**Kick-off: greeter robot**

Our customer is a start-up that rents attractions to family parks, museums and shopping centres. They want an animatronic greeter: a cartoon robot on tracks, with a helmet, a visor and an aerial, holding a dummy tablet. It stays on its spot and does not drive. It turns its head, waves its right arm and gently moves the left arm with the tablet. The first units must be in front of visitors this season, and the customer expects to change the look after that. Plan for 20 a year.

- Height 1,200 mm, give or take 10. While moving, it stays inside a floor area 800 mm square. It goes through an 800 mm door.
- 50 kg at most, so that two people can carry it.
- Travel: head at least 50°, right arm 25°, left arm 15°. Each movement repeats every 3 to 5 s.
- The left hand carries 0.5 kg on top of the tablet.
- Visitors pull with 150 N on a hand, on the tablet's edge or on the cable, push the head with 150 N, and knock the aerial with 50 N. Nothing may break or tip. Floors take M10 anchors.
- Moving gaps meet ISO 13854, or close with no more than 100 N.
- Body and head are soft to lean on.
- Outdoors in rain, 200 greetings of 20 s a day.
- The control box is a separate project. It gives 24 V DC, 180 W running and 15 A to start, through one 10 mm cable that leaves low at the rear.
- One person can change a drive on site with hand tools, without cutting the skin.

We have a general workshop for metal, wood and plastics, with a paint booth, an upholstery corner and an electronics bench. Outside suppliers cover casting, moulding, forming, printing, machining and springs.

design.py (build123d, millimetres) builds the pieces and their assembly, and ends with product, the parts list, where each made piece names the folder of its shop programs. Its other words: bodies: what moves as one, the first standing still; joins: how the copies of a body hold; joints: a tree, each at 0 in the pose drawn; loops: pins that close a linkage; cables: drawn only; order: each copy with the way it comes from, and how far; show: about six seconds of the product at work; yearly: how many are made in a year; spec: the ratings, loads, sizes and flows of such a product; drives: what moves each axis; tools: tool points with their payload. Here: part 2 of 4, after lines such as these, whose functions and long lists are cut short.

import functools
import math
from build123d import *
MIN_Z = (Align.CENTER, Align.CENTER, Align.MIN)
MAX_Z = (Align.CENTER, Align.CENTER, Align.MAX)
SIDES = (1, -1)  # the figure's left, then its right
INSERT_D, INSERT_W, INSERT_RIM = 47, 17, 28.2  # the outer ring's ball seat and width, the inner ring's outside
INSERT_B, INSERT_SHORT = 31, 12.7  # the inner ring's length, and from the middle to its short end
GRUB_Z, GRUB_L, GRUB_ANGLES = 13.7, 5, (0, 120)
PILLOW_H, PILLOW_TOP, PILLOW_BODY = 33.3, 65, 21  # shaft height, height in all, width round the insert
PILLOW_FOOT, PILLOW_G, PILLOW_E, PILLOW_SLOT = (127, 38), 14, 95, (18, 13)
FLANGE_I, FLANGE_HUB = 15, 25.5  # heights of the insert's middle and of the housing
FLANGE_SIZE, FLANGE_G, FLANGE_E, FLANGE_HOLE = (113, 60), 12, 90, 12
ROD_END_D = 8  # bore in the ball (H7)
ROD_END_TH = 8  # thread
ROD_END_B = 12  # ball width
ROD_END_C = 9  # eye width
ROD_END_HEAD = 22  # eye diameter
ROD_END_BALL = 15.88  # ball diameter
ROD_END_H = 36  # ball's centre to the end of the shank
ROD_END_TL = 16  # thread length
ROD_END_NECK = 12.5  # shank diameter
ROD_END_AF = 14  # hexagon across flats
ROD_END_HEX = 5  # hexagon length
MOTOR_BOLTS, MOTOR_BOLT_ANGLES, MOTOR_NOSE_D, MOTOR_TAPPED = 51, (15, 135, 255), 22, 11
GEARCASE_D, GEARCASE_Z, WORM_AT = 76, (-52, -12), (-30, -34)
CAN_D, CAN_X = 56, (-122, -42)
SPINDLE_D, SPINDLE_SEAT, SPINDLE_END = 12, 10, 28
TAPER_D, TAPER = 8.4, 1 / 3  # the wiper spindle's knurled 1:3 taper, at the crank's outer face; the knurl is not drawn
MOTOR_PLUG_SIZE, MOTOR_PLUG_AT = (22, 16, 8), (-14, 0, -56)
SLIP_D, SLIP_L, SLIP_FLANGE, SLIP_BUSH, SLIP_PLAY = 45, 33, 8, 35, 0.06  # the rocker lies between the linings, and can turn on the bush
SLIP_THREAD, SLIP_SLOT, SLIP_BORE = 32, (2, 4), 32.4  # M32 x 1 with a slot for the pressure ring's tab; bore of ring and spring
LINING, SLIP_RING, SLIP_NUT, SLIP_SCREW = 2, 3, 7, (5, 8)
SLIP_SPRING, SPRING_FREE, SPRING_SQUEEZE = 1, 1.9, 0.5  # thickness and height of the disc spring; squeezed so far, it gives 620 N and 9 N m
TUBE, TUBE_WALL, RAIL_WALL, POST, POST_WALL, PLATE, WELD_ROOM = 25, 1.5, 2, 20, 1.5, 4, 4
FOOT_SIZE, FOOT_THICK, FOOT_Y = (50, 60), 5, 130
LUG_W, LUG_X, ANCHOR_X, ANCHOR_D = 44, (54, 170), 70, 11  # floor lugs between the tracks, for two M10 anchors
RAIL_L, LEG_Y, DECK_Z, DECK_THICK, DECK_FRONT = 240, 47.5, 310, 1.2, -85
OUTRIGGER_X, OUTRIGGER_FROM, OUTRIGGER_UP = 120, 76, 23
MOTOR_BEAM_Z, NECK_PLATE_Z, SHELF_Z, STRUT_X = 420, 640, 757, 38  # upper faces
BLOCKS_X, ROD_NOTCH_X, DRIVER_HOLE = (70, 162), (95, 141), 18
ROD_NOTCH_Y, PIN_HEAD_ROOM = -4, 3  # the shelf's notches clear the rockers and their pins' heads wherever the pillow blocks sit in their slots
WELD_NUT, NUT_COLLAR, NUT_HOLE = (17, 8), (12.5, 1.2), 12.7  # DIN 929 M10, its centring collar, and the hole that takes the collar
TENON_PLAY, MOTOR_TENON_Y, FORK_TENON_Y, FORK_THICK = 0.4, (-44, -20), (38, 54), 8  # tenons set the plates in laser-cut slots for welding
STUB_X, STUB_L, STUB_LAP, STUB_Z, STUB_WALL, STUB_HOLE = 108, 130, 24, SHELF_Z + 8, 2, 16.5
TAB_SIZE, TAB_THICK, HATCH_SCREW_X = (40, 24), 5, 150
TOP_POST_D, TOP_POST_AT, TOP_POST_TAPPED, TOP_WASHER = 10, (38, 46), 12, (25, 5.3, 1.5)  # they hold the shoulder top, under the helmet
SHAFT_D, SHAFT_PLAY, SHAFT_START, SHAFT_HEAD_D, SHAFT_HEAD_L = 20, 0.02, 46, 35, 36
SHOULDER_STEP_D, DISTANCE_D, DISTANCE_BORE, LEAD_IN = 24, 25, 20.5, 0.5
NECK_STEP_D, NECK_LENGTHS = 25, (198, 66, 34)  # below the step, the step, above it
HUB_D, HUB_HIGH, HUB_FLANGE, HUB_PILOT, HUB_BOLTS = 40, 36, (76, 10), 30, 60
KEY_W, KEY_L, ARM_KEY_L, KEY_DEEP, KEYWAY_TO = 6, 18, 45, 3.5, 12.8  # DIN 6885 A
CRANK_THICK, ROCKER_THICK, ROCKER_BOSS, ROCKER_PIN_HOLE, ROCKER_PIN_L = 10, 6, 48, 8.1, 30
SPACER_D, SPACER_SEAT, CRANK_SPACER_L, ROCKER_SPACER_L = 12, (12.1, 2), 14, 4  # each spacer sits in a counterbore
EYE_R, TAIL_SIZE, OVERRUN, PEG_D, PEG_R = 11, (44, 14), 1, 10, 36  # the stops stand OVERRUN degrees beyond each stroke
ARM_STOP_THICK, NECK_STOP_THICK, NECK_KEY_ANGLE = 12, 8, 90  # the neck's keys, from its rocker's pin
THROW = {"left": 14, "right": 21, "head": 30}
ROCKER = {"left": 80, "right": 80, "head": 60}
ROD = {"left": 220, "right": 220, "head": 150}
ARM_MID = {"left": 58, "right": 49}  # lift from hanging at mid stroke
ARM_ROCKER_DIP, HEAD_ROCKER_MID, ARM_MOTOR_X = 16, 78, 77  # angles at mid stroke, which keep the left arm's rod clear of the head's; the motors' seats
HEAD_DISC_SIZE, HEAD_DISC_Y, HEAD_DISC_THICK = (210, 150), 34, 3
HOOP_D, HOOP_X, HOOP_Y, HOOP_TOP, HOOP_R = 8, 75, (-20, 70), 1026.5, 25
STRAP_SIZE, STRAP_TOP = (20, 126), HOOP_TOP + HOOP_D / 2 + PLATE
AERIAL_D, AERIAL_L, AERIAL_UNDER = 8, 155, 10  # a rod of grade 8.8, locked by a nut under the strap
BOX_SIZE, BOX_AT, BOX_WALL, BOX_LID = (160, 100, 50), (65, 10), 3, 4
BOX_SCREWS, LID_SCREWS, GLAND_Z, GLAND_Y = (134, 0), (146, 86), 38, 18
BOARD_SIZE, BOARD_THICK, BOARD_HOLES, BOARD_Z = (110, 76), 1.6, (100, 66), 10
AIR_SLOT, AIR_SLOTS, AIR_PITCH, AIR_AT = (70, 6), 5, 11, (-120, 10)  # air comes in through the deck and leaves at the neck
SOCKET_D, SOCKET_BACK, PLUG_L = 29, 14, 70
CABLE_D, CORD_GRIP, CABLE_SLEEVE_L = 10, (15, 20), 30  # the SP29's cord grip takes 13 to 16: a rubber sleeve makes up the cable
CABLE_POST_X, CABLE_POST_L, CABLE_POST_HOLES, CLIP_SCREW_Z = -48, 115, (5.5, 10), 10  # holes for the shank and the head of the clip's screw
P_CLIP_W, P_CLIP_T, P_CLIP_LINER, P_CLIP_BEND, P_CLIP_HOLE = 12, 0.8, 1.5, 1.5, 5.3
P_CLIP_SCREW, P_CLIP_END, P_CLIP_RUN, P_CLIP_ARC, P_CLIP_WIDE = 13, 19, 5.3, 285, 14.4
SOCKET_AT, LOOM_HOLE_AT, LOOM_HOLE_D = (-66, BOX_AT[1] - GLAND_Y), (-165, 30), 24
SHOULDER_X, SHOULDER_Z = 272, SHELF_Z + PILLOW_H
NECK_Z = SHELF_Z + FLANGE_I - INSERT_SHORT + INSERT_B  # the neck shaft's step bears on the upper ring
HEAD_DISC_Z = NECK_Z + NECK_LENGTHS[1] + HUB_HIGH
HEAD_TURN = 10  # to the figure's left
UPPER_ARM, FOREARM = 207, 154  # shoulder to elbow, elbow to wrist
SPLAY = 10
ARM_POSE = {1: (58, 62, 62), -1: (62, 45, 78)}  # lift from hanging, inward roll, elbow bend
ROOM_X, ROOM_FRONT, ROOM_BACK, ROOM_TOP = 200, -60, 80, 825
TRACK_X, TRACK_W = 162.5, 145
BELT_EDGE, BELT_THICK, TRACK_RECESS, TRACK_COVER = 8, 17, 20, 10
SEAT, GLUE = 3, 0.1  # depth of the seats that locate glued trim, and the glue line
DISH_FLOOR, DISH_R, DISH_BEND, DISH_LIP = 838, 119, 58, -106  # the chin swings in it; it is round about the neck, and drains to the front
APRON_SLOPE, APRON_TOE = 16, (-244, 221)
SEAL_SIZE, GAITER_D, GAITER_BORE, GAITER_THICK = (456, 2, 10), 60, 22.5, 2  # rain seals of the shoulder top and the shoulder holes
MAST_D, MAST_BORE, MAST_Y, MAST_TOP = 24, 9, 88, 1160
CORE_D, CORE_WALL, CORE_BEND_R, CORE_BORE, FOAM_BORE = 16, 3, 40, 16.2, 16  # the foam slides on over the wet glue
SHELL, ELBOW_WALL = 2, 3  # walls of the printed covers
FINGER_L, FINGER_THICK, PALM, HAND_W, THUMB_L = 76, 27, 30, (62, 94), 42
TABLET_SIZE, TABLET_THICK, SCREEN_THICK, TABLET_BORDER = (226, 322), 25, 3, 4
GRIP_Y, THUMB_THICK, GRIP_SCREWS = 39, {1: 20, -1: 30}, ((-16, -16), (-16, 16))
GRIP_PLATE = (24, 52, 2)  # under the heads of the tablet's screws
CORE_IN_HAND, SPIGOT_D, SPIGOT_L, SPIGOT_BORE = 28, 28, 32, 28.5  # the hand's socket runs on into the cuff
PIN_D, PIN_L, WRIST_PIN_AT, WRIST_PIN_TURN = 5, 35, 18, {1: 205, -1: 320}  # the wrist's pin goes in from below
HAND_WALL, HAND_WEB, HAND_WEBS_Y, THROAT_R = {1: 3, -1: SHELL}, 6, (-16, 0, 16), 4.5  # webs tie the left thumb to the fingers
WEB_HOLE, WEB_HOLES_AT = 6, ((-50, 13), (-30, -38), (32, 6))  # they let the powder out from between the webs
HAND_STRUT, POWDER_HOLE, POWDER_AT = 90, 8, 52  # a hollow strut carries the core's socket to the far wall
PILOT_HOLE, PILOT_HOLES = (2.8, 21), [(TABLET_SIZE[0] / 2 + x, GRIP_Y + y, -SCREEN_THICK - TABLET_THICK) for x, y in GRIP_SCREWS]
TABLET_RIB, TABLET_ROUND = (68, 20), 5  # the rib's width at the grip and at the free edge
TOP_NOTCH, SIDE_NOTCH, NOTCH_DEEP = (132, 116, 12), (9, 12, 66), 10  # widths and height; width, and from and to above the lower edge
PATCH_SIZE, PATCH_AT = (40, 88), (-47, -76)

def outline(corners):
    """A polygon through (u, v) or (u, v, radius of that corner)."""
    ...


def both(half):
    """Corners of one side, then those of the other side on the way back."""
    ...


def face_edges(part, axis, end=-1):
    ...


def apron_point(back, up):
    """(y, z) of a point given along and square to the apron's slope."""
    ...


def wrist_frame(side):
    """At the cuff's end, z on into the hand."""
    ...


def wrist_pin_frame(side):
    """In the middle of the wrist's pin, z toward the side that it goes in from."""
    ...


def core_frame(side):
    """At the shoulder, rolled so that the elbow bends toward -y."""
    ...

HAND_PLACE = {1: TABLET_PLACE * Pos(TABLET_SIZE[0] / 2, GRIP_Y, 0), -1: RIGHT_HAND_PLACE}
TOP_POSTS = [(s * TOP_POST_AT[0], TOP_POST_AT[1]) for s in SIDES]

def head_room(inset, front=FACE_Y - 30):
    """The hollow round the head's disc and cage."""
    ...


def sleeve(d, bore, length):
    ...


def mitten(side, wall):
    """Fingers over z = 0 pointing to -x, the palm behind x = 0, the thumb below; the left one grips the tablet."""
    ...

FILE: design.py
def hand(side):
    """A shell with a socket for the core, glued on and cross-pinned. The powder leaves through the socket."""
    wrist, pin = (Plane(HAND_PLACE[side].inverse() * frame(side)) for frame in (wrist_frame, wrist_pin_frame))
    under = -TABLET_THICK - SCREEN_THICK - THUMB_THICK[1]
    screws, wall = [(x, y, under) for x, y in GRIP_SCREWS if side > 0], HAND_WALL[side]
    with BuildPart() as inside:  # struts, webs and bosses
        if side > 0:
            with Locations(*[(0, y, 0) for y in HAND_WEBS_Y]):
                Box(200, HAND_WEB, 200)
            with Locations(*[(x, 0, z) for x, z in WEB_HOLES_AT]):
                Cylinder(WEB_HOLE / 2, HAND_W[1], rotation=(90, 0, 0), mode=Mode.SUBTRACT)
        with Locations(wrist):
            Cylinder(SPIGOT_D / 2, HAND_STRUT, align=MIN_Z)
        with Locations(pin.offset(-PIN_L / 2 - SHELL)):
            Cylinder(PIN_D + 2, HAND_W[1], align=MIN_Z)
        with Locations(wrist.offset(CORE_IN_HAND)):
            Cylinder(CORE_D / 2 - 2, HAND_STRUT, align=MIN_Z, mode=Mode.SUBTRACT)
        with Locations(pin.location * Pos(WRIST_PIN_AT - POWDER_AT, 0, 0)):
            Cylinder(POWDER_HOLE / 2, HAND_W[1], mode=Mode.SUBTRACT)
        for screw in screws:
            with Locations(screw):
                Cylinder(6, THUMB_THICK[1], align=MIN_Z)
    with BuildPart() as room:
        add(mitten(side, wall))
        split(bisect_by=wrist.offset(wall))
        add(inside.part, mode=Mode.SUBTRACT)
    with BuildPart() as shell:
        add(mitten(side, 0))
        split(bisect_by=wrist)
        add(room.part, mode=Mode.SUBTRACT)
        with Locations(wrist.offset(-SPIGOT_L)):
            Cylinder(SPIGOT_D / 2, SPIGOT_L + WRIST_PIN_AT, align=MIN_Z)
            Cylinder(CORE_BORE / 2, SPIGOT_L + CORE_IN_HAND + 1, align=MIN_Z, mode=Mode.SUBTRACT)
        with Locations(pin):
            Cylinder(PIN_D / 2, PIN_L + 1, mode=Mode.SUBTRACT)
        with Locations(pin.offset(PIN_L / 2)):  # for the punch
            Cylinder(PIN_D / 2 + 1, HAND_W[1], align=MIN_Z, mode=Mode.SUBTRACT)
        for screw in screws:
            with Locations(Pos(screw) * Rot(180, 0, 0)):
                Hole(2.25, THUMB_THICK[1])
    return shell.part


def make_hand_left():
    return hand(1)


def make_hand_right():
    return hand(-1)


def make_grip_plate():
    """Lies on the left thumb's underside, z outward, and spreads the load of the tablet's screws."""
    wide, long, thick = GRIP_PLATE
    with BuildPart() as spreader:
        with BuildSketch():
            RectangleRounded(wide, long, 4)
        extrude(amount=thick)
        with Locations(*[(x - GRIP_SCREWS[0][0], y, thick) for x, y in GRIP_SCREWS]):
            CounterSinkHole(2.25, 4.1, thick, 90)
    return spreader.part


def make_tablet():
    """A board, hollowed under its face but for a rim, the patch that shows, and a rib from the grip to the free edge. Its top and sides are notched."""
    x, y = (s / 2 for s in TABLET_SIZE)
    wide, high = x - 14, y - 14
    hollows = [[(-wide, GRIP_Y + s * TABLET_RIB[1] / 2, 11), (wide, GRIP_Y + s * TABLET_RIB[0] / 2, 11), (wide, end, 11), (-wide, end, 11)] for s, end in ((1, high - 4), (-1, 12 - high))]
    notches = [
        both([(TOP_NOTCH[0] / 2, y + 5), (TOP_NOTCH[0] / 2, y), (TOP_NOTCH[1] / 2, y - TOP_NOTCH[2], 6)]),
        *[[(s * (x + 5), SIDE_NOTCH[1] - y), (s * (x - SIDE_NOTCH[0]), SIDE_NOTCH[1] - y, 6), (s * (x - SIDE_NOTCH[0]), SIDE_NOTCH[2] - y, 6), (s * (x + 5), SIDE_NOTCH[2] - y)] for s in SIDES],
    ]
    with BuildPart() as board:
        with BuildSketch(Plane.XY.offset(-SCREEN_THICK)):
            RectangleRounded(*TABLET_SIZE, 8)
        extrude(amount=-TABLET_THICK)
        fillet(face_edges(board, Axis.Z), 3)
        fillet(face_edges(board, Axis.Z, 0), TABLET_ROUND)
        with BuildSketch(Plane.XY.offset(-SCREEN_THICK)):
            add([outline(notch) for notch in notches])
        extrude(amount=-NOTCH_DEEP, mode=Mode.SUBTRACT)
        with BuildSketch(Plane.XY.offset(-SCREEN_THICK)):
            add([outline(hollow) for hollow in hollows])
            with Locations((PATCH_AT[0], PATCH_AT[1] - 8)):
                RectangleRounded(PATCH_SIZE[0] + 20, PATCH_SIZE[1] + 40, 6, mode=Mode.SUBTRACT)
            fillet([v for v in vertices() if abs(v.Y + high - 12) < 0.01 and abs(v.X - PATCH_AT[0]) < PATCH_SIZE[0]], 6)
        extrude(amount=5 - TABLET_THICK, mode=Mode.SUBTRACT)
        with Locations(*PILOT_HOLES):
            Cylinder(PILOT_HOLE[0] / 2, PILOT_HOLE[1], align=MIN_Z, mode=Mode.SUBTRACT)
    return board.part


def make_tablet_face():
    x, y = (s / 2 - TABLET_BORDER for s in TABLET_SIZE)
    with BuildPart() as face:
        extrude(outline(both([(x - 6, -y, 3), (x - 6, -y + 52, 3), (x, -y + 62, 3), (x, y, 3), (66, y, 3), (58, y - 9, 3)])), SCREEN_THICK, dir=(0, 0, -1))
        with BuildSketch():
            with Locations(PATCH_AT):
                RectangleRounded(*PATCH_SIZE, 3)
            with Locations((PATCH_AT[0], PATCH_AT[1] - PATCH_SIZE[1] / 2 - 8)):
                SlotOverall(PATCH_SIZE[0] + 14, 4)
        extrude(amount=-SCREEN_THICK, mode=Mode.SUBTRACT)
    return face.part


# ---------------------------------------------------------------- linkages

DRIVES = ("left", "right", "head")
CRANK_SEAT_Z = SPINDLE_SEAT + CRANK_THICK - SPACER_SEAT[1]
BALL_Z = CRANK_SEAT_Z + CRANK_SPACER_L + ROD_END_B / 2  # the rod's plane, from the motor's seat
ROCKER_OFF = ROD_END_B / 2 + ROCKER_SPACER_L - SPACER_SEAT[1] + ROCKER_THICK / 2  # the rocker's middle, from the rod's plane
ROCKER_X, HEAD_ROCKER_Z = ARM_MOTOR_X + BALL_Z - ROCKER_OFF, NECK_PLATE_Z - BALL_Z + ROCKER_OFF
# Along a slip hub, from the back of its flange
SLIP_MIDDLE = SLIP_FLANGE + LINING + ROCKER_THICK / 2
SLIP_LININGS = (SLIP_FLANGE, SLIP_MIDDLE + ROCKER_THICK / 2)
SLIP_RING_Z = SLIP_LININGS[1] + LINING
SLIP_NUT_Z = SLIP_RING_Z + SLIP_RING + SPRING_FREE - SPRING_SQUEEZE
# A step on the shoulder's shaft stops on the outer bearing. On each shaft a sleeve sets the stop lever off its bearing, and the slip hub
# lies against the lever; both sit on one key, which ends short of the sleeve.
SHOULDER_STEP_X = BLOCKS_X[1] - INSERT_SHORT + INSERT_B
ARM_STOP_X, NECK_STOP_Z = ROCKER_X - SLIP_MIDDLE + SLIP_L + ARM_STOP_THICK / 2, HEAD_ROCKER_Z + SLIP_MIDDLE + NECK_STOP_THICK / 2
ARM_SLEEVE_X, NECK_SLEEVE_Z = ARM_STOP_X + ARM_STOP_THICK / 2, NECK_STOP_Z + NECK_STOP_THICK / 2
ARM_SLEEVE_L, NECK_SLEEVE_L = BLOCKS_X[1] - INSERT_SHORT - ARM_SLEEVE_X, NECK_PLATE_Z + FLANGE_I - INSERT_SHORT - NECK_SLEEVE_Z
KEY_SHORT = 0.5
ARM_KEY_X = ARM_SLEEVE_X - KEY_SHORT - ARM_KEY_L / 2
ARM_TAIL_ANGLE = 90 - ARM_MID["right"]  # below the key, so that the right arm's tail lies level at mid stroke
POSTS_Y = (ROOM_FRONT + POST / 2, ROOM_BACK - POST / 2)
ROOM_Y, ROOM_DEEP = (ROOM_FRONT + ROOM_BACK) / 2, ROOM_BACK - ROOM_FRONT


def polar(radius, degrees):
    return Vector(radius * math.cos(math.radians(degrees)), radius * math.sin(math.radians(degrees)))


def half_swing(drive):
    return math.degrees(math.asin(THROW[drive] / ROCKER[drive]))


def crank_centre(drive, mid, turn):
    """On the line through the two ends of the rocker pin's stroke, so that both strokes take the same time."""
    return polar(ROCKER[drive] * math.cos(math.radians(half_swing(drive))), mid) + polar(ROD[drive], mid + turn)


ARM_CRANK = crank_centre("right", 180 + ARM_ROCKER_DIP, 90) + Vector(0, SHOULDER_Z)  # (y, z), for both arms
HEAD_CRANK = crank_centre("head", HEAD_ROCKER_MID, -90)
MOTOR = {
    "left": Pos(ARM_MOTOR_X, ARM_CRANK.X, ARM_CRANK.Y) * Rot(0, 90, 0) * Rot(0, 0, 180),
    "right": Pos(-ARM_MOTOR_X, ARM_CRANK.X, ARM_CRANK.Y) * Rot(2 * MOTOR_BOLT_ANGLES[0], 0, 0) * Rot(0, -90, 0),
    "head": Pos(HEAD_CRANK.X, HEAD_CRANK.Y, NECK_PLATE_Z) * Rot(180, 0, 0),
}
POSED = {"left": ARM_POSE[1][0] - ARM_MID["left"], "right": ARM_POSE[-1][0] - ARM_MID["right"], "head": HEAD_TURN}  # from mid stroke
ROCKER_PLACE = {  # x toward the pin, z toward the rod
    "left": Pos(ROCKER_X, 0, SHOULDER_Z) * Rot(ARM_ROCKER_DIP - POSED["left"], 0, 0) * Rot(0, 90, 0) * Rot(0, 0, -90),
    "right": Pos(-ROCKER_X, 0, SHOULDER_Z) * Rot(ARM_ROCKER_DIP - POSED["right"], 0, 0) * Rot(0, -90, 0) * Rot(0, 0, -90),
    "head": Pos(0, 0, HEAD_ROCKER_Z) * Rot(0, 0, HEAD_ROCKER_MID + HEAD_TURN) * Rot(180, 0, 0),
}


def pins(drive):
    """Crank pin and rocker pin in the pose, in the motor's coordinates."""
    far = (MOTOR[drive].inverse() * ROCKER_PLACE[drive] * Pos(ROCKER[drive], 0, 0)).position
    span, throw = math.hypot(far.X, far.Y), THROW[drive]
    angle = math.degrees(math.atan2(far.Y, far.X) + math.acos((span**2 + throw**2 - ROD[drive] ** 2) / (2 * span * throw)))
    return polar(throw, angle) + Vector(0, 0, BALL_Z), Vector(far.X, far.Y, BALL_Z)


def crank_place(drive):
    near = pins(drive)[0]
    return MOTOR[drive] * Rot(0, 0, math.degrees(math.atan2(near.Y, near.X)))


def rod_end_place(drive, end):
    """At the crank pin (end 0) or the rocker pin (end 1): y along the pin, -z along the rod."""
    here, there = pins(drive)[end], pins(drive)[1 - end]
    return MOTOR[drive] * Plane(here, x_dir=Vector(0, 0, 1).cross(here - there), z_dir=here - there).location


def rocker_pin_place(drive, end=0):
    """Under the pin's head (end 0) or its nut (end 1), z pointing away. The arms' pins go in through the rocker, the head's through the ball."""
    on_ball = (drive == "head") != bool(end)
    return ROCKER_PLACE[drive] * Pos(ROCKER[drive], 0, 0) * (Pos(0, 0, ROCKER_OFF + ROD_END_B / 2) if on_ball else Rot(180, 0, 0) * Pos(0, 0, ROCKER_THICK / 2))


def stroke(drive):
    """The joint's range from the pose, between the linkage's two dead centres."""
    pivot = (MOTOR[drive].inverse() * ROCKER_PLACE[drive]).position
    span, arm, far = math.hypot(pivot.X, pivot.Y), ROCKER[drive], pins(drive)[1]
    reaches = (math.hypot(far.X, far.Y), ROD[drive] - THROW[drive], ROD[drive] + THROW[drive])
    now, *ends = (math.degrees(math.acos((span**2 + arm**2 - reach**2) / (2 * span * arm))) for reach in reaches)
    return [math.floor(10 * (min(ends) - now)) / 10, math.ceil(10 * (max(ends) - now)) / 10]


def lever_outline(length, boss, eye):
    """Two rounds joined by their tangents."""
    lean = math.degrees(math.acos((boss - eye) / length))
    a, b = polar(boss, lean), Vector(length, 0) + polar(eye, lean)
    with BuildSketch(mode=Mode.PRIVATE) as lever:
        with BuildLine():
            ThreePointArc(a, (-boss, 0), (a.X, -a.Y))
            Line((a.X, -a.Y), (b.X, -b.Y))
            ThreePointArc((b.X, -b.Y), (length + eye, 0), b)
            Line(b, a)
        make_face()
    return lever.sketch


def crank(drive):
    """The nut draws it onto the motor's taper, whose knurl bites into the bore."""
    with BuildPart() as arm:
        extrude(lever_outline(THROW[drive], EYE_R + 1, EYE_R), CRANK_THICK, dir=(0, 0, 1))
        Cone((TAPER_D + TAPER * CRANK_THICK) / 2, TAPER_D / 2, CRANK_THICK, align=MIN_Z, mode=Mode.SUBTRACT)
        with Locations((THROW[drive], 0, CRANK_THICK)):
            CounterBoreHole(ROD_END_D / 2, SPACER_SEAT[0] / 2, SPACER_SEAT[1])  # M8
    return arm.part


def make_crank_left():
    return crank("left")


def make_crank_right():
    return crank("right")


def make_crank_head():
    return crank("head")


def make_crank_spacer():
    return sleeve(SPACER_D, ROD_END_D + 0.4, CRANK_SPACER_L)


def make_rocker_spacer():
    return sleeve(SPACER_D, ROD_END_D + 0.4, ROCKER_SPACER_L)


def make_arm_sleeve():
    return sleeve(DISTANCE_D, DISTANCE_BORE, ARM_SLEEVE_L)


def make_neck_sleeve():
    return sleeve(DISTANCE_D, DISTANCE_BORE, NECK_SLEEVE_L)


def keyed_bore():
    """Bore 20 H7 with its keyway to DIN 6885, toward +x."""
    with BuildSketch(mode=Mode.PRIVATE) as bore:
        Circle(SHAFT_D / 2)
        Rectangle(KEYWAY_TO, KEY_W, align=(Align.MIN, Align.CENTER))
    return bore.sketch


def rocker(length):
    """The plate between a slip hub's linings. It is stainless, so that it can't rust fast to them."""
    with BuildPart() as arm:
        extrude(lever_outline(length, ROCKER_BOSS / 2, EYE_R + 1), ROCKER_THICK / 2, both=True)
        Hole(SLIP_BUSH / 2)  # H8
        with Locations((length, 0, ROCKER_THICK / 2)):
            CounterBoreHole(ROCKER_PIN_HOLE / 2, SPACER_SEAT[0] / 2, SPACER_SEAT[1])
    return arm.part


def make_arm_rocker():
    return rocker(ROCKER["left"])


def make_head_rocker():
    return rocker(ROCKER["head"])


def stop_lever(thick, angle):
    """Keyed to the shaft, with a tail that swings between the stops: what a visitor puts on a limb ends here, and not in the worm."""
    with BuildPart() as lever:
        with BuildSketch():
            Circle(HUB_D / 2)
            with Locations(Rot(0, 0, angle) * Pos(TAIL_SIZE[0] / 2, 0)):
                RectangleRounded(*TAIL_SIZE, 3)
            fillet([v for v in vertices() if abs(math.hypot(v.X, v.Y) - HUB_D / 2) < 0.01 and Vector(v).dot(polar(1, angle)) > HUB_D / 2 - 2], 5)
        extrude(amount=thick / 2, both=True)
        extrude(keyed_bore(), thick, both=True, mode=Mode.SUBTRACT)
        with Locations(*[Rot(turn, 0, 0) * Pos(0, 0, thick / 2) for turn in (0, 180)]):
            CounterSinkHole(SHAFT_D / 2, SHAFT_D / 2 + LEAD_IN, thick / 2, 90)
    return lever.part


def make_arm_stop():
    return stop_lever(ARM_STOP_THICK, -ARM_TAIL_ANGLE)


def make_neck_stop():
    return stop_lever(NECK_STOP_THICK, 180 - NECK_KEY_ANGLE)


def key_seat(z):
    """On the floor of a shaft's keyway, z pointing out along the shaft's +x."""
    return Pos(SHAFT_D / 2 - KEY_DEEP, 0, z) * Rot(0, 90, 0)


def make_shoulder_shaft():
    """z outward from the middle of the body; the arm's core passes through the head, opposite the key."""
    head = SHOULDER_X - SHAFT_HEAD_L / 2
    with BuildPart() as shaft:
        with Locations((0, 0, SHAFT_START)):
            Cylinder((SHAFT_D - SHAFT_PLAY) / 2, head - SHAFT_START, align=MIN_Z)
        with Locations((0, 0, SHOULDER_STEP_X)):
            Cylinder(SHOULDER_STEP_D / 2, head - SHOULDER_STEP_X, align=MIN_Z)
        with Locations((0, 0, head)):
            Cylinder(SHAFT_HEAD_D / 2, SHAFT_HEAD_L, align=MIN_Z)
        chamfer(face_edges(shaft, Axis.Z) + face_edges(shaft, Axis.Z, 0), 1)
        with BuildSketch(Plane(key_seat(ARM_KEY_X))):
            SlotOverall(ARM_KEY_L, KEY_W)
        extrude(amount=KEY_W, mode=Mode.SUBTRACT)
        with Locations((0, 0, SHOULDER_X)):
            Cylinder(CORE_BORE / 2, 2 * SHAFT_HEAD_D, rotation=(0, 90 + SPLAY, 0), mode=Mode.SUBTRACT)
            Cylinder(PIN_D / 2, 2 * SHAFT_HEAD_D, rotation=(90, 0, 0), mode=Mode.SUBTRACT)
    return shaft.part


NECK_KEYS_Z = (NECK_SLEEVE_Z - KEY_SHORT - KEY_L / 2 - NECK_Z, NECK_LENGTHS[1] + 12)


def make_neck_shaft():
    """z = 0 is the step that carries the head's weight."""
    low, step, top = NECK_LENGTHS
    with BuildPart() as shaft:
        with Locations((0, 0, -low)):
            Cylinder((SHAFT_D - SHAFT_PLAY) / 2, low + step + top, align=MIN_Z)
        Cylinder(NECK_STEP_D / 2, step, align=MIN_Z)
        chamfer(face_edges(shaft, Axis.Z) + face_edges(shaft, Axis.Z, 0), 1)
        for z in NECK_KEYS_Z:
            with BuildSketch(Plane(key_seat(z))):
                SlotOverall(KEY_L, KEY_W)
            extrude(amount=KEY_W, mode=Mode.SUBTRACT)
    return shaft.part


def hub_profile():
    """(radius, height) of the head's hub, with the pilot for the disc."""
    under, top = HUB_HIGH - HUB_FLANGE[1], HUB_HIGH + HEAD_DISC_THICK
    return [(HUB_D / 2, 0), (HUB_D / 2, under), (HUB_FLANGE[0] / 2, under), (HUB_FLANGE[0] / 2, HUB_HIGH), (HUB_PILOT / 2, HUB_HIGH), (HUB_PILOT / 2, top - 0.5), (HUB_PILOT / 2 - 0.5, top)]


def make_head_hub():
    top = HUB_HIGH + HEAD_DISC_THICK
    with BuildPart() as hub:
        revolve(Plane.XZ * outline([(0, 0), *hub_profile(), (0, top)]), Axis.Z)
        extrude(keyed_bore(), top, dir=(0, 0, 1), mode=Mode.SUBTRACT)
        with PolarLocations(HUB_BOLTS / 2, 4, 45):
            Hole(3)  # M6
        with Locations(Pos(0, 0, NECK_KEYS_Z[1] - NECK_LENGTHS[1]) * Rot(0, 90, 0)):
            Cylinder(3, HUB_D, align=MIN_Z, mode=Mode.SUBTRACT)  # M6, over the key
    return hub.part


def plate(shape, thick, holes=()):
    """A laser-cut plate with round holes (x, y, d)."""
    with BuildPart() as sheet:
        extrude(shape, thick, dir=(0, 0, 1))
        for x, y, d in holes:
            with Locations((x, y, thick)):
                Hole(d / 2)
    return sheet.part


HUB_SCREWS = [Rot(0, 0, HEAD_ROCKER_MID + NECK_KEY_ANGLE + 45 + 90 * k) * Pos(HUB_BOLTS / 2, 0, 0) for k in range(4)]


def make_head_disc():
    holes = [(0, 0, HUB_PILOT + 0.3), *[(p.position.X, p.position.Y, 6.6) for p in HUB_SCREWS], *[(s * HOOP_X, y, HOOP_D + 0.3) for s in SIDES for y in HOOP_Y]]
    windows = [outline(both([(58, 46, 10), (58, 92, 10)])), *[outline([(s * 52, -6, 8), (s * 90, -6, 8), (s * 90, 34, 8), (s * 52, 34, 8)]) for s in SIDES]]
    return plate(head_room(0, HEAD_DISC_Y - HEAD_DISC_SIZE[1] / 2) - windows, HEAD_DISC_THICK, holes)


def make_cage_hoop():
    high = HOOP_TOP - HEAD_DISC_Z
    with BuildPart() as hoop:
        with BuildLine(Plane.XZ) as path:
            FilletPolyline((-HOOP_X, 0), (-HOOP_X, high), (HOOP_X, high), (HOOP_X, 0), radius=HOOP_R)
        with BuildSketch():
            with Locations((-HOOP_X, 0)):
                Circle(HOOP_D / 2)
        sweep(path=path.wire())
    return hoop.part


def make_cage_strap():
    wide, long = STRAP_SIZE
    return plate(outline(both([(wide / 2, MAST_Y + 8 - long, 4), (wide / 2, MAST_Y + 8, 4)])), PLATE, [(0, MAST_Y, AERIAL_D)])  # M8


CORE_TOP = 15  # above the shoulder's axis


def arm_core(side):
    """Down -z from the shoulder, bent toward -y at the elbow; the pins' holes set the roll of arm and hand."""
    _, roll, bend = ARM_POSE[side]
    wrist = Vector(0, -UPPER_ARM) + polar(FOREARM + CORE_IN_HAND, 270 - bend)
    with BuildPart() as core:
        with BuildLine(Plane.YZ) as path:
            FilletPolyline((0, CORE_TOP), (0, -UPPER_ARM), (wrist.X, wrist.Y), radius=CORE_BEND_R)
        with BuildSketch(Plane.XY.offset(CORE_TOP)):
            Circle(CORE_D / 2)
            Circle(CORE_D / 2 - CORE_WALL, mode=Mode.SUBTRACT)
        sweep(path=path.wire())
        chamfer([face.outer_wire().edge() for face in core.faces().filter_by(GeomType.PLANE)], LEAD_IN)
        with Locations(Rot(0, 0, side * roll) * Rot(90, 0, 0), core_frame(side).inverse() * wrist_pin_frame(side)):
            Cylinder(PIN_D / 2, 2 * CORE_D, mode=Mode.SUBTRACT)
    return core.part


def make_core_left():
    return arm_core(1)


def make_core_right():
    return arm_core(-1)


# ---------------------------------------------------------------- frame

TUBES = {  # side, wall, length
    "Rail": (TUBE, RAIL_WALL, RAIL_L),
    "Leg": (TUBE, TUBE_WALL, DECK_Z - 2 * TUBE - FOOT_THICK),
    "Deck beam": (TUBE, TUBE_WALL, 2 * ROOM_X),
    "Deck tie": (TUBE, TUBE_WALL, ROOM_DEEP - 2 * TUBE),
    "Post": (POST, POST_WALL, SHELF_Z - PLATE - DECK_Z),
    "Cross beam": (POST, POST_WALL, 2 * (ROOM_X - POST)),
    "Side beam": (POST, POST_WALL, ROOM_DEEP - 2 * POST),
    "Strut": (POST, POST_WALL, SHELF_Z - PLATE - NECK_PLATE_Z),
}
OUTRIGGER_L = (ROOM_FRONT - apron_point(OUTRIGGER_FROM, OUTRIGGER_UP)[0]) / math.cos(math.radians(APRON_SLOPE))


def square_tube(side, wall, length):
    with BuildPart() as tube:
        with BuildSketch():
            RectangleRounded(side, side, wall)
            Rectangle(side - 2 * wall, side - 2 * wall, mode=Mode.SUBTRACT)
        extrude(amount=length)
    return tube.part


def make_rail():
    return square_tube(*TUBES["Rail"])


def make_leg():
    return square_tube(*TUBES["Leg"])


def make_deck_beam():
    return square_tube(*TUBES["Deck beam"])


def make_deck_tie():
    return square_tube(*TUBES["Deck tie"])


def make_post():
    return square_tube(*TUBES["Post"])


def make_cross_beam():
    return square_tube(*TUBES["Cross beam"])


def make_side_beam():
    return square_tube(*TUBES["Side beam"])


def make_strut():
    return square_tube(*TUBES["Strut"])


def make_cable_post():
    """Hangs under the deck and carries the ground cable's clip. The screw's head passes one wall and bears on the other."""
    with BuildPart() as post:
        add(square_tube(POST, POST_WALL, CABLE_POST_L))
        with Locations(Plane.YZ.offset(POST / 2) * Pos(0, CLIP_SCREW_Z)):
            CounterBoreHole(CABLE_POST_HOLES[0] / 2, CABLE_POST_HOLES[1] / 2, POST / 2)
    return post.part


def make_outrigger():
    with BuildPart() as tube:
        add(square_tube(POST, POST_WALL, OUTRIGGER_L + POST))
        split(bisect_by=Plane(Pos(0, 0, OUTRIGGER_L) * Rot(-APRON_SLOPE, 0, 0)), keep=Keep.BOTTOM)
    return tube.part


def make_drum_stub():
    return sleeve(CORE_D, CORE_D - 2 * STUB_WALL, STUB_L)


def make_foot():
    x, y = FOOT_SIZE[0] / 2, FOOT_SIZE[1] / 2
    return plate(outline(both([(x, -y, 6), (x, y, 6)])), FOOT_THICK)


def make_floor_lug():
    """Under the middle of a rail; its hole lies in the open between the tracks."""
    inner, outer = LUG_X
    return plate(outline([(inner, -LUG_W / 2, 20), (outer, -LUG_W / 2, 3), (outer, LUG_W / 2, 3), (inner, LUG_W / 2, 20)]), FOOT_THICK, [(ANCHOR_X, 0, ANCHOR_D)])

def make_deck_plate():
    """Notched round the posts, which are welded to the beams under it."""
    screws = [(BOX_AT[0] + s * BOX_SCREWS[0] / 2, BOX_AT[1], 4.5) for s in SIDES]
    post, clear = ROOM_X - POST - WELD_ROOM, POST / 2 + WELD_ROOM
    notches = [(ROOM_X, POSTS_Y[0] - clear), (post, POSTS_Y[0] - clear, 3), (post, POSTS_Y[0] + clear, 3), (ROOM_X, POSTS_Y[0] + clear), (ROOM_X, POSTS_Y[1] - clear), (post, POSTS_Y[1] - clear, 3)]
    with BuildSketch() as shape:
        add(outline(both([(ROOM_X, DECK_FRONT, 3), *notches, (post, ROOM_BACK)])))
        with Locations(AIR_AT), GridLocations(AIR_PITCH, 0, AIR_SLOTS, 1):
            SlotOverall(*AIR_SLOT, rotation=90, mode=Mode.SUBTRACT)
    return plate(shape.sketch, DECK_THICK, [(*SOCKET_AT, SOCKET_D + 0.4), *screws])  # SP29 panel hole


def rod_notch(room=0):
    inner, outer = ROD_NOTCH_X[0] - room, ROD_NOTCH_X[1]
    return [(inner, ROOM_FRONT, 2), (inner, ROD_NOTCH_Y, 6), (outer, ROD_NOTCH_Y, 6), (outer, ROOM_FRONT, 2)]


def motor_holes(drive, onto):
    """The motor's nose and three M6 bolts, in the coordinates of the plate."""
    spots = [(Pos(), MOTOR_NOSE_D + 2), *[(Pos(polar(MOTOR_BOLTS / 2, a)), 6.6) for a in MOTOR_BOLT_ANGLES]]
    return [(*tuple((onto.inverse() * MOTOR[drive] * spot).position)[:2], d) for spot, d in spots]


def mortise(x, thick, span):
    """The slot for the tenon of an upright plate."""
    return Pos(x, sum(span) / 2) * Rectangle(thick + TENON_PLAY, span[1] - span[0] + TENON_PLAY, mode=Mode.PRIVATE)


# The lower flange unit lies across the upper one, so that a driver reaches its bolts through the shelf.
LOWER_BOLTS, UPPER_BOLTS = [(s * FLANGE_E / 2, 0) for s in SIDES], [(0, s * FLANGE_E / 2) for s in SIDES]
BLOCK_BOLTS = [(side * x, s * PILLOW_E / 2) for side in SIDES for x in BLOCKS_X for s in SIDES]
NECK_HOLE, MOTOR_PLATES_X = (0, 0, SHAFT_D + 16), [s * (ARM_MOTOR_X + PLATE / 2) for s in SIDES]
PEGS = [polar(PEG_R, HEAD_ROCKER_MID + 180 + s * (half_swing("head") + OVERRUN + math.degrees(math.asin((PEG_D + TAIL_SIZE[1]) / 2 / PEG_R)))) for s in SIDES]


def make_shelf():
    shape = outline(both([*rod_notch(PIN_HEAD_ROOM), (ROOM_X, ROOM_FRONT, 2), (ROOM_X, ROOM_BACK, 2)]))
    holes = [NECK_HOLE, *[(*at, NUT_HOLE) for at in (*BLOCK_BOLTS, *UPPER_BOLTS)], *[(*at, DRIVER_HOLE) for at in LOWER_BOLTS], *[(*at, TOP_POST_D + 0.3) for at in TOP_POSTS]]
    return plate(shape - [mortise(s * ARM_STOP_X, FORK_THICK, FORK_TENON_Y) for s in SIDES], PLATE, holes)


def make_neck_plate():
    post, front, back = ROOM_X - POST, ROOM_FRONT + POST, ROOM_BACK - POST
    notch = [(x - 14 * (k > 1), y, r) for k, (x, y, r) in enumerate(rod_notch())]
    shape = outline(both([*notch, (post, ROOM_FRONT), (post, front), (ROOM_X, front), (ROOM_X, back), (post, back), (post, ROOM_BACK)]))
    windows = [outline([(a, 14, 10), (b, 14, 10), (b, back, 10), (a, back, 10)]) for a, b in ((-140, -50), (50, 105))]
    holes = [NECK_HOLE, *[(*at, NUT_HOLE) for at in LOWER_BOLTS], *motor_holes("head", Pos()), (*LOOM_HOLE_AT, LOOM_HOLE_D), *[(p.X, p.Y, PEG_D + 0.3) for p in PEGS]]
    return plate(shape - windows - [mortise(x, PLATE, MOTOR_TENON_Y) for x in MOTOR_PLATES_X], PLATE, holes)


def upright(x):
    """A plate's place in the plane (y, z), from x toward +x."""
    return Plane.YZ.offset(x).location


def make_motor_plate():
    """It spans from the cross beams to the neck plate and is welded at both, in front of the head's rod."""
    y, z, front, back, top = ARM_CRANK.X, ARM_CRANK.Y, ROOM_FRONT + POST, ROOM_BACK - POST, NECK_PLATE_Z - PLATE
    seats = [(ROOM_FRONT, MOTOR_BEAM_Z), (front, MOTOR_BEAM_Z), (front, MOTOR_BEAM_Z - POST), (back, MOTOR_BEAM_Z - POST), (back, MOTOR_BEAM_Z), (ROOM_BACK, MOTOR_BEAM_Z)]
    tenon = [(MOTOR_TENON_Y[1], top), (MOTOR_TENON_Y[1], NECK_PLATE_Z), (MOTOR_TENON_Y[0], NECK_PLATE_Z), (MOTOR_TENON_Y[0], top)]
    shape = outline([*seats, (ROOM_BACK, MOTOR_BEAM_Z + 14, 6), (y + 46, z + 29, 16), (0, z + 33, 10), (0, top), *tenon, (ROOM_FRONT, top)])
    window = outline([(front + 6, MOTOR_BEAM_Z + 16, 12), (back - 8, MOTOR_BEAM_Z + 16, 12), (y + 42, z - 66, 12), (front + 6, z - 66, 12)])
    return plate(shape - window, PLATE, motor_holes("left", upright(0)))


def stop_fork(drive):
    """Stands on the shelf; its jaws catch the stop lever's tail. In (y, z) about the shaft."""
    middle, near, far = 90 - ARM_MID[drive] - ARM_TAIL_ANGLE, HUB_D / 2 + 10, TAIL_SIZE[0] + 5
    angles = {s: math.radians(middle + s * (half_swing(drive) + OVERRUN)) for s in SIDES}
    upper, lower = ([(y, y * math.tan(angles[s]) + s * TAIL_SIZE[1] / 2 / math.cos(angles[s])) for y in (near, far)] for s in SIDES)
    tenon = [(FORK_TENON_Y[0], -PILLOW_H), (FORK_TENON_Y[0], -PILLOW_H - PLATE), (FORK_TENON_Y[1], -PILLOW_H - PLATE), (FORK_TENON_Y[1], -PILLOW_H)]
    top = min(upper[1][1] + 14, PILLOW_H - 1)
    corners = [(near, -PILLOW_H), *tenon, (far + 14, -PILLOW_H), (far + 14, top, 5), (near, top, 2), (*upper[0], 1), (*upper[1], 2), (*lower[1], 2), (*lower[0], 1)]
    return plate(outline(corners), FORK_THICK)


def make_stop_fork_left():
    return stop_fork("left")


def make_stop_fork_right():
    return stop_fork("right")


PEG_L, TOP_POST_L = 18, DISH_FLOOR - SHELF_Z + PLATE


def make_stop_peg():
    with BuildPart() as peg:
        Cylinder(PEG_D / 2, PEG_L, align=MIN_Z)
    return peg.part


def make_top_post():
    with BuildPart() as post:
        Cylinder(TOP_POST_D / 2, TOP_POST_L, align=MIN_Z)
        with Locations((0, 0, TOP_POST_L)):
            Hole(2.5, TOP_POST_TAPPED)  # M5
    return post.part


def make_hatch_tab():
    long, wide = TAB_SIZE
    return plate(outline([(0, -wide / 2), (long, -wide / 2, 6), (long, wide / 2, 6), (0, wide / 2)]), TAB_THICK, [(ROOM_X - POST - HATCH_SCREW_X, 0, 5)])  # M5


def make_board():
    """The fuse board, bare."""
    x, y = BOARD_SIZE[0] / 2, BOARD_SIZE[1] / 2
    return plate(outline(both([(x, -y, 3), (x, y, 3)])), BOARD_THICK, [(p.position.X, p.position.Y, 3.2) for p in GridLocations(*BOARD_HOLES, 2, 2)])


# ---------------------------------------------------------------- bought parts


def grease_nipple(reach):
    with BuildPart() as nipple:
        Cylinder(3.5, reach + 3, align=MIN_Z)
        Cylinder(2.2, reach + 7, align=MIN_Z)
    return nipple.part


def make_pillow_housing():
    """The foot on z = 0, the shaft along y."""
    hub = PILLOW_TOP - PILLOW_H
    with BuildPart() as housing:
        with BuildSketch():
            RectangleRounded(*PILLOW_FOOT, 11)
            with GridLocations(PILLOW_E, 0, 2, 1):
                SlotOverall(*PILLOW_SLOT, mode=Mode.SUBTRACT)
        extrude(amount=PILLOW_G)
        with BuildSketch(Plane.XZ):
            with Locations((0, PILLOW_H)):
                Circle(hub)
            add(outline(both([(hub + 4, 0), (hub, PILLOW_H)])))
        extrude(amount=PILLOW_BODY / 2, both=True)
        with Locations((0, 0, PILLOW_H)):
            add(grease_nipple(hub), rotation=(0, 40, 0))
            Sphere(INSERT_D / 2 + 0.05, mode=Mode.SUBTRACT)
        Box(54, PILLOW_FOOT[1] - 14, 8, mode=Mode.SUBTRACT)
    return housing.part


def make_flange_housing():
    """The flange on z = 0, the bolts along x."""
    with BuildPart() as housing:
        with BuildSketch():
            Circle(FLANGE_SIZE[1] / 2)
            with GridLocations(FLANGE_E, 0, 2, 1):
                Circle((FLANGE_SIZE[0] - FLANGE_E) / 2)
            make_hull()
        extrude(amount=FLANGE_G)
        Cylinder(FLANGE_SIZE[1] / 2 - 2, FLANGE_HUB, align=MIN_Z)
        with Locations((0, 0, FLANGE_G + 8)):
            add(grease_nipple(FLANGE_SIZE[1] / 2 - 2), rotation=(90, 40, 0))
        with Locations((0, 0, FLANGE_I)):
            Sphere(INSERT_D / 2 + 0.05, mode=Mode.SUBTRACT)
        with GridLocations(FLANGE_E, 0, 2, 1):
            Hole(FLANGE_HOLE / 2)
    return housing.part


def make_outer_ring():
    with BuildPart() as ring:
        Sphere(INSERT_D / 2)
        Cylinder(INSERT_D, INSERT_W, mode=Mode.INTERSECT)
        Hole(INSERT_RIM / 2 + 0.05)
    return ring.part


GRUBS = [Rot(0, 0, angle) * Pos(SHAFT_D / 2, 0, GRUB_Z) * Rot(0, 90, 0) for angle in GRUB_ANGLES]


def make_inner_ring():
    with BuildPart() as ring:
        with Locations((0, 0, -INSERT_SHORT)):
            Cylinder(INSERT_RIM / 2, INSERT_B, align=MIN_Z)
        Hole(SHAFT_D / 2)
        with Locations(*GRUBS):
            Cylinder(3, 2 * GRUB_L, mode=Mode.SUBTRACT)  # M6
    return ring.part


def make_rod_end_body():
    with BuildPart() as body:
        with Locations(Location((0, 0, 0), (90, 0, 0))):
            Cylinder(ROD_END_HEAD / 2, ROD_END_C)
        fillet(body.edges().filter_by(GeomType.CIRCLE), ROD_END_C * 0.15)
        with Locations((0, 0, -ROD_END_H)):
            Cylinder(ROD_END_NECK / 2, ROD_END_H - ROD_END_BALL / 4 - ROD_END_HEAD / 4, align=(Align.CENTER, Align.CENTER, Align.MIN))
        with BuildSketch(Plane.XY.offset(-ROD_END_H)):
            RegularPolygon(ROD_END_AF / 2, 6, major_radius=False)
        extrude(amount=ROD_END_HEX)
        with Locations((0, 0, -ROD_END_H)):
            Cylinder(ROD_END_TH / 2, ROD_END_TL, align=(Align.CENTER, Align.CENTER, Align.MIN), mode=Mode.SUBTRACT)  # tapped
        with Locations(Location((0, ROD_END_C / 2, 0), (90, 0, 0)), Location((0, -ROD_END_C / 2, 0), (90, 0, 0))):
            Cylinder(ROD_END_BALL * 0.35 + ROD_END_HEAD * 0.15, ROD_END_C * 0.1, mode=Mode.SUBTRACT)  # the race lies a little below the eye's faces
        Sphere(ROD_END_BALL / 2 + 0.03, mode=Mode.SUBTRACT)
    return body.part


def make_rod_end_ball():
    with BuildPart() as ball:
        Sphere(ROD_END_BALL / 2)
        Box(ROD_END_BALL, ROD_END_B, ROD_END_BALL, mode=Mode.INTERSECT)
        with Locations(Location((0, 0, 0), (90, 0, 0))):
            Cylinder(ROD_END_D / 2, ROD_END_B, mode=Mode.SUBTRACT)
    return ball.part


def make_gearmotor():
    """z = 0 is the face of its three bosses; the worm and the motor lie along -x."""
    with BuildPart() as motor:
        with Locations((0, 0, GEARCASE_Z[0])):
            Cylinder(GEARCASE_D / 2, GEARCASE_Z[1] - GEARCASE_Z[0], align=MIN_Z)
        fillet(motor.edges().filter_by(GeomType.CIRCLE), 4)
        with Locations((0, 0, GEARCASE_Z[1])):
            Cylinder(MOTOR_NOSE_D / 2, 6 - GEARCASE_Z[1], align=MIN_Z)
        with Locations(*[polar(MOTOR_BOLTS / 2, a) for a in MOTOR_BOLT_ANGLES]):
            Cylinder(7, -GEARCASE_Z[1], align=MAX_Z)
            Hole(3, MOTOR_TAPPED)
        with Locations(Plane((CAN_X[1], *WORM_AT), z_dir=(1, 0, 0))):
            Cylinder(12, 62, align=MIN_Z)
            Cone(CAN_D / 2, 12, 12, align=MIN_Z)
            Cylinder(CAN_D / 2, CAN_X[1] - CAN_X[0], align=MAX_Z)
        fillet(face_edges(motor, Axis.X, 0), 8)
        with Locations((MOTOR_PLUG_AT[0] + MOTOR_PLUG_SIZE[0], *MOTOR_PLUG_AT[1:])):  # park switch and socket
            Box(MOTOR_PLUG_SIZE[0], MOTOR_PLUG_SIZE[1] + 8, MOTOR_PLUG_SIZE[2])
        add(make_gearmotor_plug(grip=0), mode=Mode.SUBTRACT)
        with Locations((0, 0, 6)):
            Hole(6.05, 40)
    return motor.part


def make_gearmotor_spindle():
    """Its taper ends 0.5 short of the crank's face, so that the nut bears on the crank."""
    face = SPINDLE_SEAT + CRANK_THICK
    taper = [(SPINDLE_D / 2, face - (SPINDLE_D - TAPER_D) / TAPER), ((TAPER_D + 0.5 * TAPER) / 2, face - 0.5)]
    with BuildPart() as spindle:
        revolve(Plane.XZ * outline([(0, -33), (SPINDLE_D / 2, -33), *taper, (4, face - 0.5), (4, SPINDLE_END), (0, SPINDLE_END)]), Axis.Z)  # M8
    return spindle.part


def make_gearmotor_plug(grip=0.04):
    """Its nose is a tight push fit in the motor's socket."""
    with BuildPart() as plug:
        with Locations(MOTOR_PLUG_AT):
            Box(*MOTOR_PLUG_SIZE)
        with Locations(Pos(MOTOR_PLUG_AT) * Pos(MOTOR_PLUG_SIZE[0] / 2 + 5, 0, 0)):
            Box(10, 14 + grip, 5 + grip)
        chamfer(plug.edges().filter_by(Axis.X).group_by(Axis.X)[-1][0], 2)  # its key
    return plug.part


def hexagon(across, high, bore):
    with BuildPart() as nut:
        with BuildSketch():
            RegularPolygon(across / 2, 6, major_radius=False)
            Circle(bore / 2, mode=Mode.SUBTRACT)
        extrude(amount=high)
    return nut.part


def make_weld_nut():
    with BuildPart() as nut:
        add(hexagon(*WELD_NUT, 10))
        add(sleeve(NUT_COLLAR[0], 10, WELD_NUT[1] + NUT_COLLAR[1]))
    return nut.part


def make_rocker_pin():
    """A hexagon bolt, for a ring spanner from above; the head bears on z = 0."""
    with BuildPart() as bolt:
        add(hexagon(13, 5.3, 8))
        with Locations((0, 0, 5.3)):
            Cylinder(4, ROCKER_PIN_L + 5.3, align=MAX_Z)
    return bolt.part


def make_rail_plug():
    """Its head lies on the tube's end, z = 0; four ribs grip the bore."""
    bore = TUBE - 2 * RAIL_WALL
    with BuildPart() as plug:
        with BuildSketch():
            RectangleRounded(TUBE, TUBE, 4)
        extrude(amount=4)
        fillet(face_edges(plug, Axis.Z), 1.6)
        Box(bore - 2.4, bore - 2.4, 13, align=MAX_Z)
        with Locations(*[(0, 0, -2.8 * k) for k in range(1, 5)]):
            Box(bore + 0.04, bore + 0.04, 0.9)
        Box(bore - 5.6, bore - 5.6, 13, align=MAX_Z, mode=Mode.SUBTRACT)
    return plug.part


def make_top_seal():
    """Sponge strip 10 x 3, squeezed by a third."""
    with BuildPart() as strip:
        Box(*SEAL_SIZE, align=MIN_Z)
    return strip.part


def lock_nut(d, across, body, high):
    with BuildPart() as nut:
        add(hexagon(across, body, d))
        add(sleeve(across - 0.4, d, high))  # its nylon insert
    return nut.part


def screw(d, length, head_d, head_high, key):
    """The head bears on z = 0."""
    with BuildPart() as bolt:
        Cylinder(d / 2, length, align=MAX_Z)
        if head_high:
            Cylinder(head_d / 2, head_high, align=MIN_Z)
            chamfer(face_edges(bolt, Axis.Z), head_high / 10 if head_high >= d else head_high / 2)
        with BuildSketch(Plane.XY.offset(head_high)):
            RegularPolygon(key / 2, 6, major_radius=False)
        extrude(amount=-0.55 * (head_high or d), mode=Mode.SUBTRACT)
    return bolt.part


def make_wood_screw():
    with BuildPart() as bolt:
        revolve(Plane.XZ * outline([(0, 0), (4, 0), (2, -2), (2, -35), (0.15, -40), (0, -40)]), Axis.Z)
    return bolt.part


def threaded_rod(d, length):
    with BuildPart() as rod:
        Cylinder(d / 2, length, align=MAX_Z)
    return rod.part


def make_key(length):
    with BuildPart() as key:
        with BuildSketch():
            SlotOverall(length, KEY_W)
        extrude(amount=KEY_W)
    return key.part


SLIP_SCREW_SEAT = Pos(SHAFT_D / 2 - KEY_DEEP + KEY_W, 0, SLIP_FLANGE / 2) * Rot(0, 90, 0)  # on the key


def make_slip_hub():
    """Flange, bush and thread, from the flange's back along z; the keyway is toward +x."""
    bush, neck, bore = (SLIP_BUSH - SLIP_PLAY) / 2, SLIP_RING_Z - LEAD_IN, SHAFT_D / 2
    outside = [(SLIP_D / 2, 0), (SLIP_D / 2, SLIP_FLANGE), (bush, SLIP_FLANGE), (bush, neck - LEAD_IN), (bush - LEAD_IN, neck), (SLIP_THREAD / 2, neck), (SLIP_THREAD / 2, SLIP_L)]
    with BuildPart() as hub:
        revolve(Plane.XZ * outline([(bore + LEAD_IN, 0), *outside, (bore + LEAD_IN, SLIP_L), (bore - 1, SLIP_L - LEAD_IN - 1), (bore - 1, LEAD_IN + 1)]), Axis.Z)
        extrude(keyed_bore(), SLIP_L, dir=(0, 0, 1), mode=Mode.SUBTRACT)
        with Locations((-SLIP_THREAD / 2, 0, neck)):
            Box(2 * SLIP_SLOT[0], SLIP_SLOT[1], SLIP_L, align=MIN_Z, mode=Mode.SUBTRACT)
        with Locations(SLIP_SCREW_SEAT):
            Cylinder(SLIP_SCREW[0] / 2, SLIP_D / 2, align=MIN_Z, mode=Mode.SUBTRACT)  # M5, over the key
    return hub.part


def make_slip_lining():
    return sleeve(SLIP_D, SLIP_BUSH + 0.2, LINING)


def make_slip_ring():
    """Its tab runs in the hub's slot, so that a slipping rocker can't turn the nut."""
    with BuildPart() as ring:
        add(sleeve(SLIP_D, SLIP_BORE, SLIP_RING))
        with Locations((-SLIP_THREAD / 2, 0, 0)):
            Box(2 * SLIP_SLOT[0] - 0.4, SLIP_SLOT[1] - 0.2, SLIP_RING, align=MIN_Z)
    return ring.part


def make_slip_spring():
    """As it sits, squeezed for the left arm. The other two nuts stand up to 0.4 further out"""
    high, inner, outer = SPRING_FREE - SPRING_SQUEEZE, SLIP_BORE / 2, SLIP_D / 2
    with BuildPart() as spring:
        revolve(Plane.XZ * outline([(outer - 0.5, 0), (outer, 0), (outer, SLIP_SPRING), (inner + 0.5, high), (inner, high), (inner, high - SLIP_SPRING)]), Axis.Z)
    return spring.part


def make_slip_nut():
    with BuildPart() as nut:
        add(sleeve(SLIP_D, SLIP_THREAD, SLIP_NUT))
        with PolarLocations(SLIP_D / 2, 4):  # for a hook spanner
            Box(4, 5, SLIP_NUT, align=MIN_Z, mode=Mode.SUBTRACT)
    return nut.part


def make_spring_pin():
    with BuildPart() as pin:
        Cylinder(PIN_D / 2, PIN_L)
        chamfer(pin.edges().filter_by(GeomType.CIRCLE), 0.5)
        Cylinder(1.5, PIN_L, mode=Mode.SUBTRACT)
        with Locations((2, 0, 0)):
            Box(2, 0.5, PIN_L, mode=Mode.SUBTRACT)
    return pin.part


GLAND_SEATS = [Pos(x * BOX_SIZE[0] / 2, y * GLAND_Y, GLAND_Z) * Rot(0, 90 * x, 0) for x in (-1, 1) for y in (-1, 1)]


def make_junction_box():
    with BuildPart() as box:
        with BuildSketch():
            RectangleRounded(*BOX_SIZE[:2], 7)
        extrude(amount=BOX_SIZE[2])
        offset(amount=-BOX_WALL, openings=box.faces().sort_by(Axis.Z)[-1])
        with GridLocations(*LID_SCREWS, 2, 2):
            Cylinder(5.5, BOX_SIZE[2], align=MIN_Z)
        with GridLocations(*BOARD_HOLES, 2, 2):
            Cylinder(3.5, BOARD_Z, align=MIN_Z)
        with Locations((0, 0, BOX_SIZE[2])), GridLocations(*LID_SCREWS, 2, 2):
            Hole(2, 12)
        with Locations((0, 0, BOARD_Z)), GridLocations(*BOARD_HOLES, 2, 2):
            Hole(1.5, 8)
        with GridLocations(*BOX_SCREWS, 2, 1):
            Hole(2.25)
        with Locations(*GLAND_SEATS):
            Cylinder(11, 7, align=MAX_Z)
            Hole(8, 7)
    return box.part


def make_junction_lid():
    with BuildPart() as lid:
        with BuildSketch():
            RectangleRounded(*BOX_SIZE[:2], 7)
            with GridLocations(*LID_SCREWS, 2, 2):
                Circle(2.25, mode=Mode.SUBTRACT)
        extrude(amount=BOX_LID)
    return lid.part


def make_gland():
    with BuildPart() as gland:
        add(hexagon(19, 3.5, 10))
        revolve(Plane.XZ * outline([(5, -8), (8, -8), (8, 0), (7.6, 0), (7.6, 5.5), (10.6, 5.5), (10.6, 19), (7.6, 25), (5, 25)]), Axis.Z)
    return gland.part


def make_grommet():
    """Pushed in from above, its cone first; the plate lies in its groove, from z = 0 up."""
    bore, groove, lip = LOOM_HOLE_D / 2 - 4, LOOM_HOLE_D / 2, LOOM_HOLE_D / 2 + 3
    with BuildPart() as grommet:
        revolve(Plane.XZ * outline([(bore, -3, 1), (groove - 1, -3), (groove + 1, 0), (groove, 0), (groove, PLATE), (lip, PLATE), (lip, PLATE + 2.5, 1.5), (bore, PLATE + 2.5, 1)]), Axis.Z)
    return grommet.part


def make_socket():
    """SP29 panel socket: its flange and its potted back lie behind the panel, below z = 0."""
    r = SOCKET_D / 2
    with BuildPart() as socket:
        revolve(Plane.XZ * outline([(0, -SOCKET_BACK), (r, -SOCKET_BACK, 3), (r, -3), (r + 4, -3), (r + 4, 0), (r, 0), (r, 18), (r - 2.5, 18), (r - 2.5, 2), (0, 2)]), Axis.Z)
    return socket.part


def make_plug():
    """SP29 cable plug with its ring, in the socket's coordinates."""
    r = SOCKET_D / 2
    ring = [(r - 2.6, 18), (r, 18), (r, 8), (r + 4, 8), (r + 4, 26)]
    with BuildPart() as plug:
        revolve(Plane.XZ * outline([(0, 2.5), (r - 2.6, 2.5), *ring, (r, 26), (r, 52), (r - 3, 56), (r - 3, PLUG_L), (0, PLUG_L)]), Axis.Z)
        with Locations((0, 0, PLUG_L)):
            Hole(CORD_GRIP[0] / 2, CORD_GRIP[1])
    return plug.part


def make_cable_sleeve():
    """As the cord grip has squeezed it."""
    return sleeve(CORD_GRIP[0] + 0.04, CABLE_D, CABLE_SLEEVE_L)


P_CLIP_HIGH, P_CLIP_LEGS = CABLE_D / 2 + P_CLIP_LINER + P_CLIP_T, 2 * P_CLIP_T + 0.2  # the cable's axis and the upper leg, over the seat


def make_clip_band():
    """The lower leg lies on z = 0, the cable runs along y, and the screw is at +x."""
    loop, bend, leg = P_CLIP_HIGH - P_CLIP_T / 2, P_CLIP_BEND + P_CLIP_T / 2, P_CLIP_LEGS - P_CLIP_T / 2
    fall = math.degrees(math.asin((P_CLIP_HIGH - leg - bend) / (loop + bend)))
    knee = polar(loop + bend, fall).X
    with BuildPart() as band:
        with BuildLine(Plane.XZ) as path:
            Line((P_CLIP_END, P_CLIP_T / 2), (0, P_CLIP_T / 2))
            CenterArc((0, P_CLIP_HIGH), loop, -90, -270 - fall)
            CenterArc((knee, leg + bend), bend, 180 - fall, 90 + fall)
            Line((knee, leg), (P_CLIP_END, leg))
        with BuildSketch(Plane((P_CLIP_END, 0, P_CLIP_T / 2), x_dir=(0, 1, 0), z_dir=(-1, 0, 0))):
            Rectangle(P_CLIP_W, P_CLIP_T)
        sweep(path=path.line)
        with Locations((P_CLIP_SCREW, 0)):
            Cylinder(P_CLIP_HOLE / 2, 10, mode=Mode.SUBTRACT)
        fillet(band.edges().filter_by(Axis.Z).group_by(Axis.X)[-1], 0.4 * P_CLIP_W)
    return band.part


def make_clip_liner():
    """A rubber channel that grips the band's edges."""
    with BuildPart() as liner:
        with BuildSketch(Plane.YZ) as channel:
            with Locations((0, P_CLIP_LINER / 2)):
                Rectangle(P_CLIP_WIDE, 2 * P_CLIP_T + P_CLIP_LINER)
            with Locations((0, P_CLIP_T / 2)):
                Rectangle(P_CLIP_W + 0.1, P_CLIP_T + 0.1, mode=Mode.SUBTRACT)
            with Locations((0, -0.5)):
                Rectangle(P_CLIP_W - 4, 1.2, mode=Mode.SUBTRACT)
        extrude(amount=P_CLIP_RUN)
        revolve(channel.sketch, axis=Axis((0, 0, P_CLIP_HIGH), (0, 1, 0)), revolution_arc=P_CLIP_ARC)
        split(bisect_by=Plane.XY)
    return liner.part


# ---------------------------------------------------------------- places


def track_place(side, x):
    """Upright at that distance from the middle, z outward."""
    return Pos(side * x, 0, 0) * Rot(0, 0, 90 * side) * Rot(90, 0, 0)


def along_x(length, y, z):
    return Pos(-length / 2, y, z) * Rot(0, 90, 0)


def along_y(length, x, y, z):
    return Pos(x, y + length / 2, z) * Rot(90, 0, 0)


def shaft_place(drive):
    """z along the shaft, x toward its keys."""
    if drive == "head":
        return Pos(0, 0, NECK_Z) * Rot(0, 0, HEAD_ROCKER_MID + HEAD_TURN + NECK_KEY_ANGLE)
    side = ARM_SIDE[drive]
    return Pos(0, 0, SHOULDER_Z) * Rot(-ARM_POSE[side][0], 0, 0) * Plane((0, 0, 0), x_dir=(0, 0, 1), z_dir=(side, 0, 0)).location


ARM_SIDE = {"left": 1, "right": -1}
TRACK_IN, TRACK_OUT = TRACK_X - TRACK_W / 2 + TRACK_COVER, TRACK_X + TRACK_W / 2
TRIM_X = TRACK_OUT - TRACK_RECESS - SEAT
CORNERS = [(x, y) for x in SIDES for y in SIDES]
BEAM_Z, TOP_BEAM_Z, DECK_TOP = DECK_Z - TUBE / 2, SHELF_Z - PLATE - POST / 2, DECK_Z + DECK_THICK
PILLOWS = [Pos(side * x, 0, SHELF_Z) * Rot(0, 0, side * turn) for side in SIDES for x, turn in zip(BLOCKS_X, (-90, 90))]
FLANGES = [Pos(0, 0, NECK_PLATE_Z) * Rot(0, 0, 180), Pos(0, 0, SHELF_Z) * Rot(0, 0, 90)]
INSERTS = [*[place * Pos(0, 0, PILLOW_H) * Rot(90, 0, 30) for place in PILLOWS], *[Pos(0, 0, z + FLANGE_I) * Rot(0, 0, 90) for z in (NECK_PLATE_Z, SHELF_Z)]]
GRUB_SEATS = [insert * grub for insert in INSERTS for grub in GRUBS]
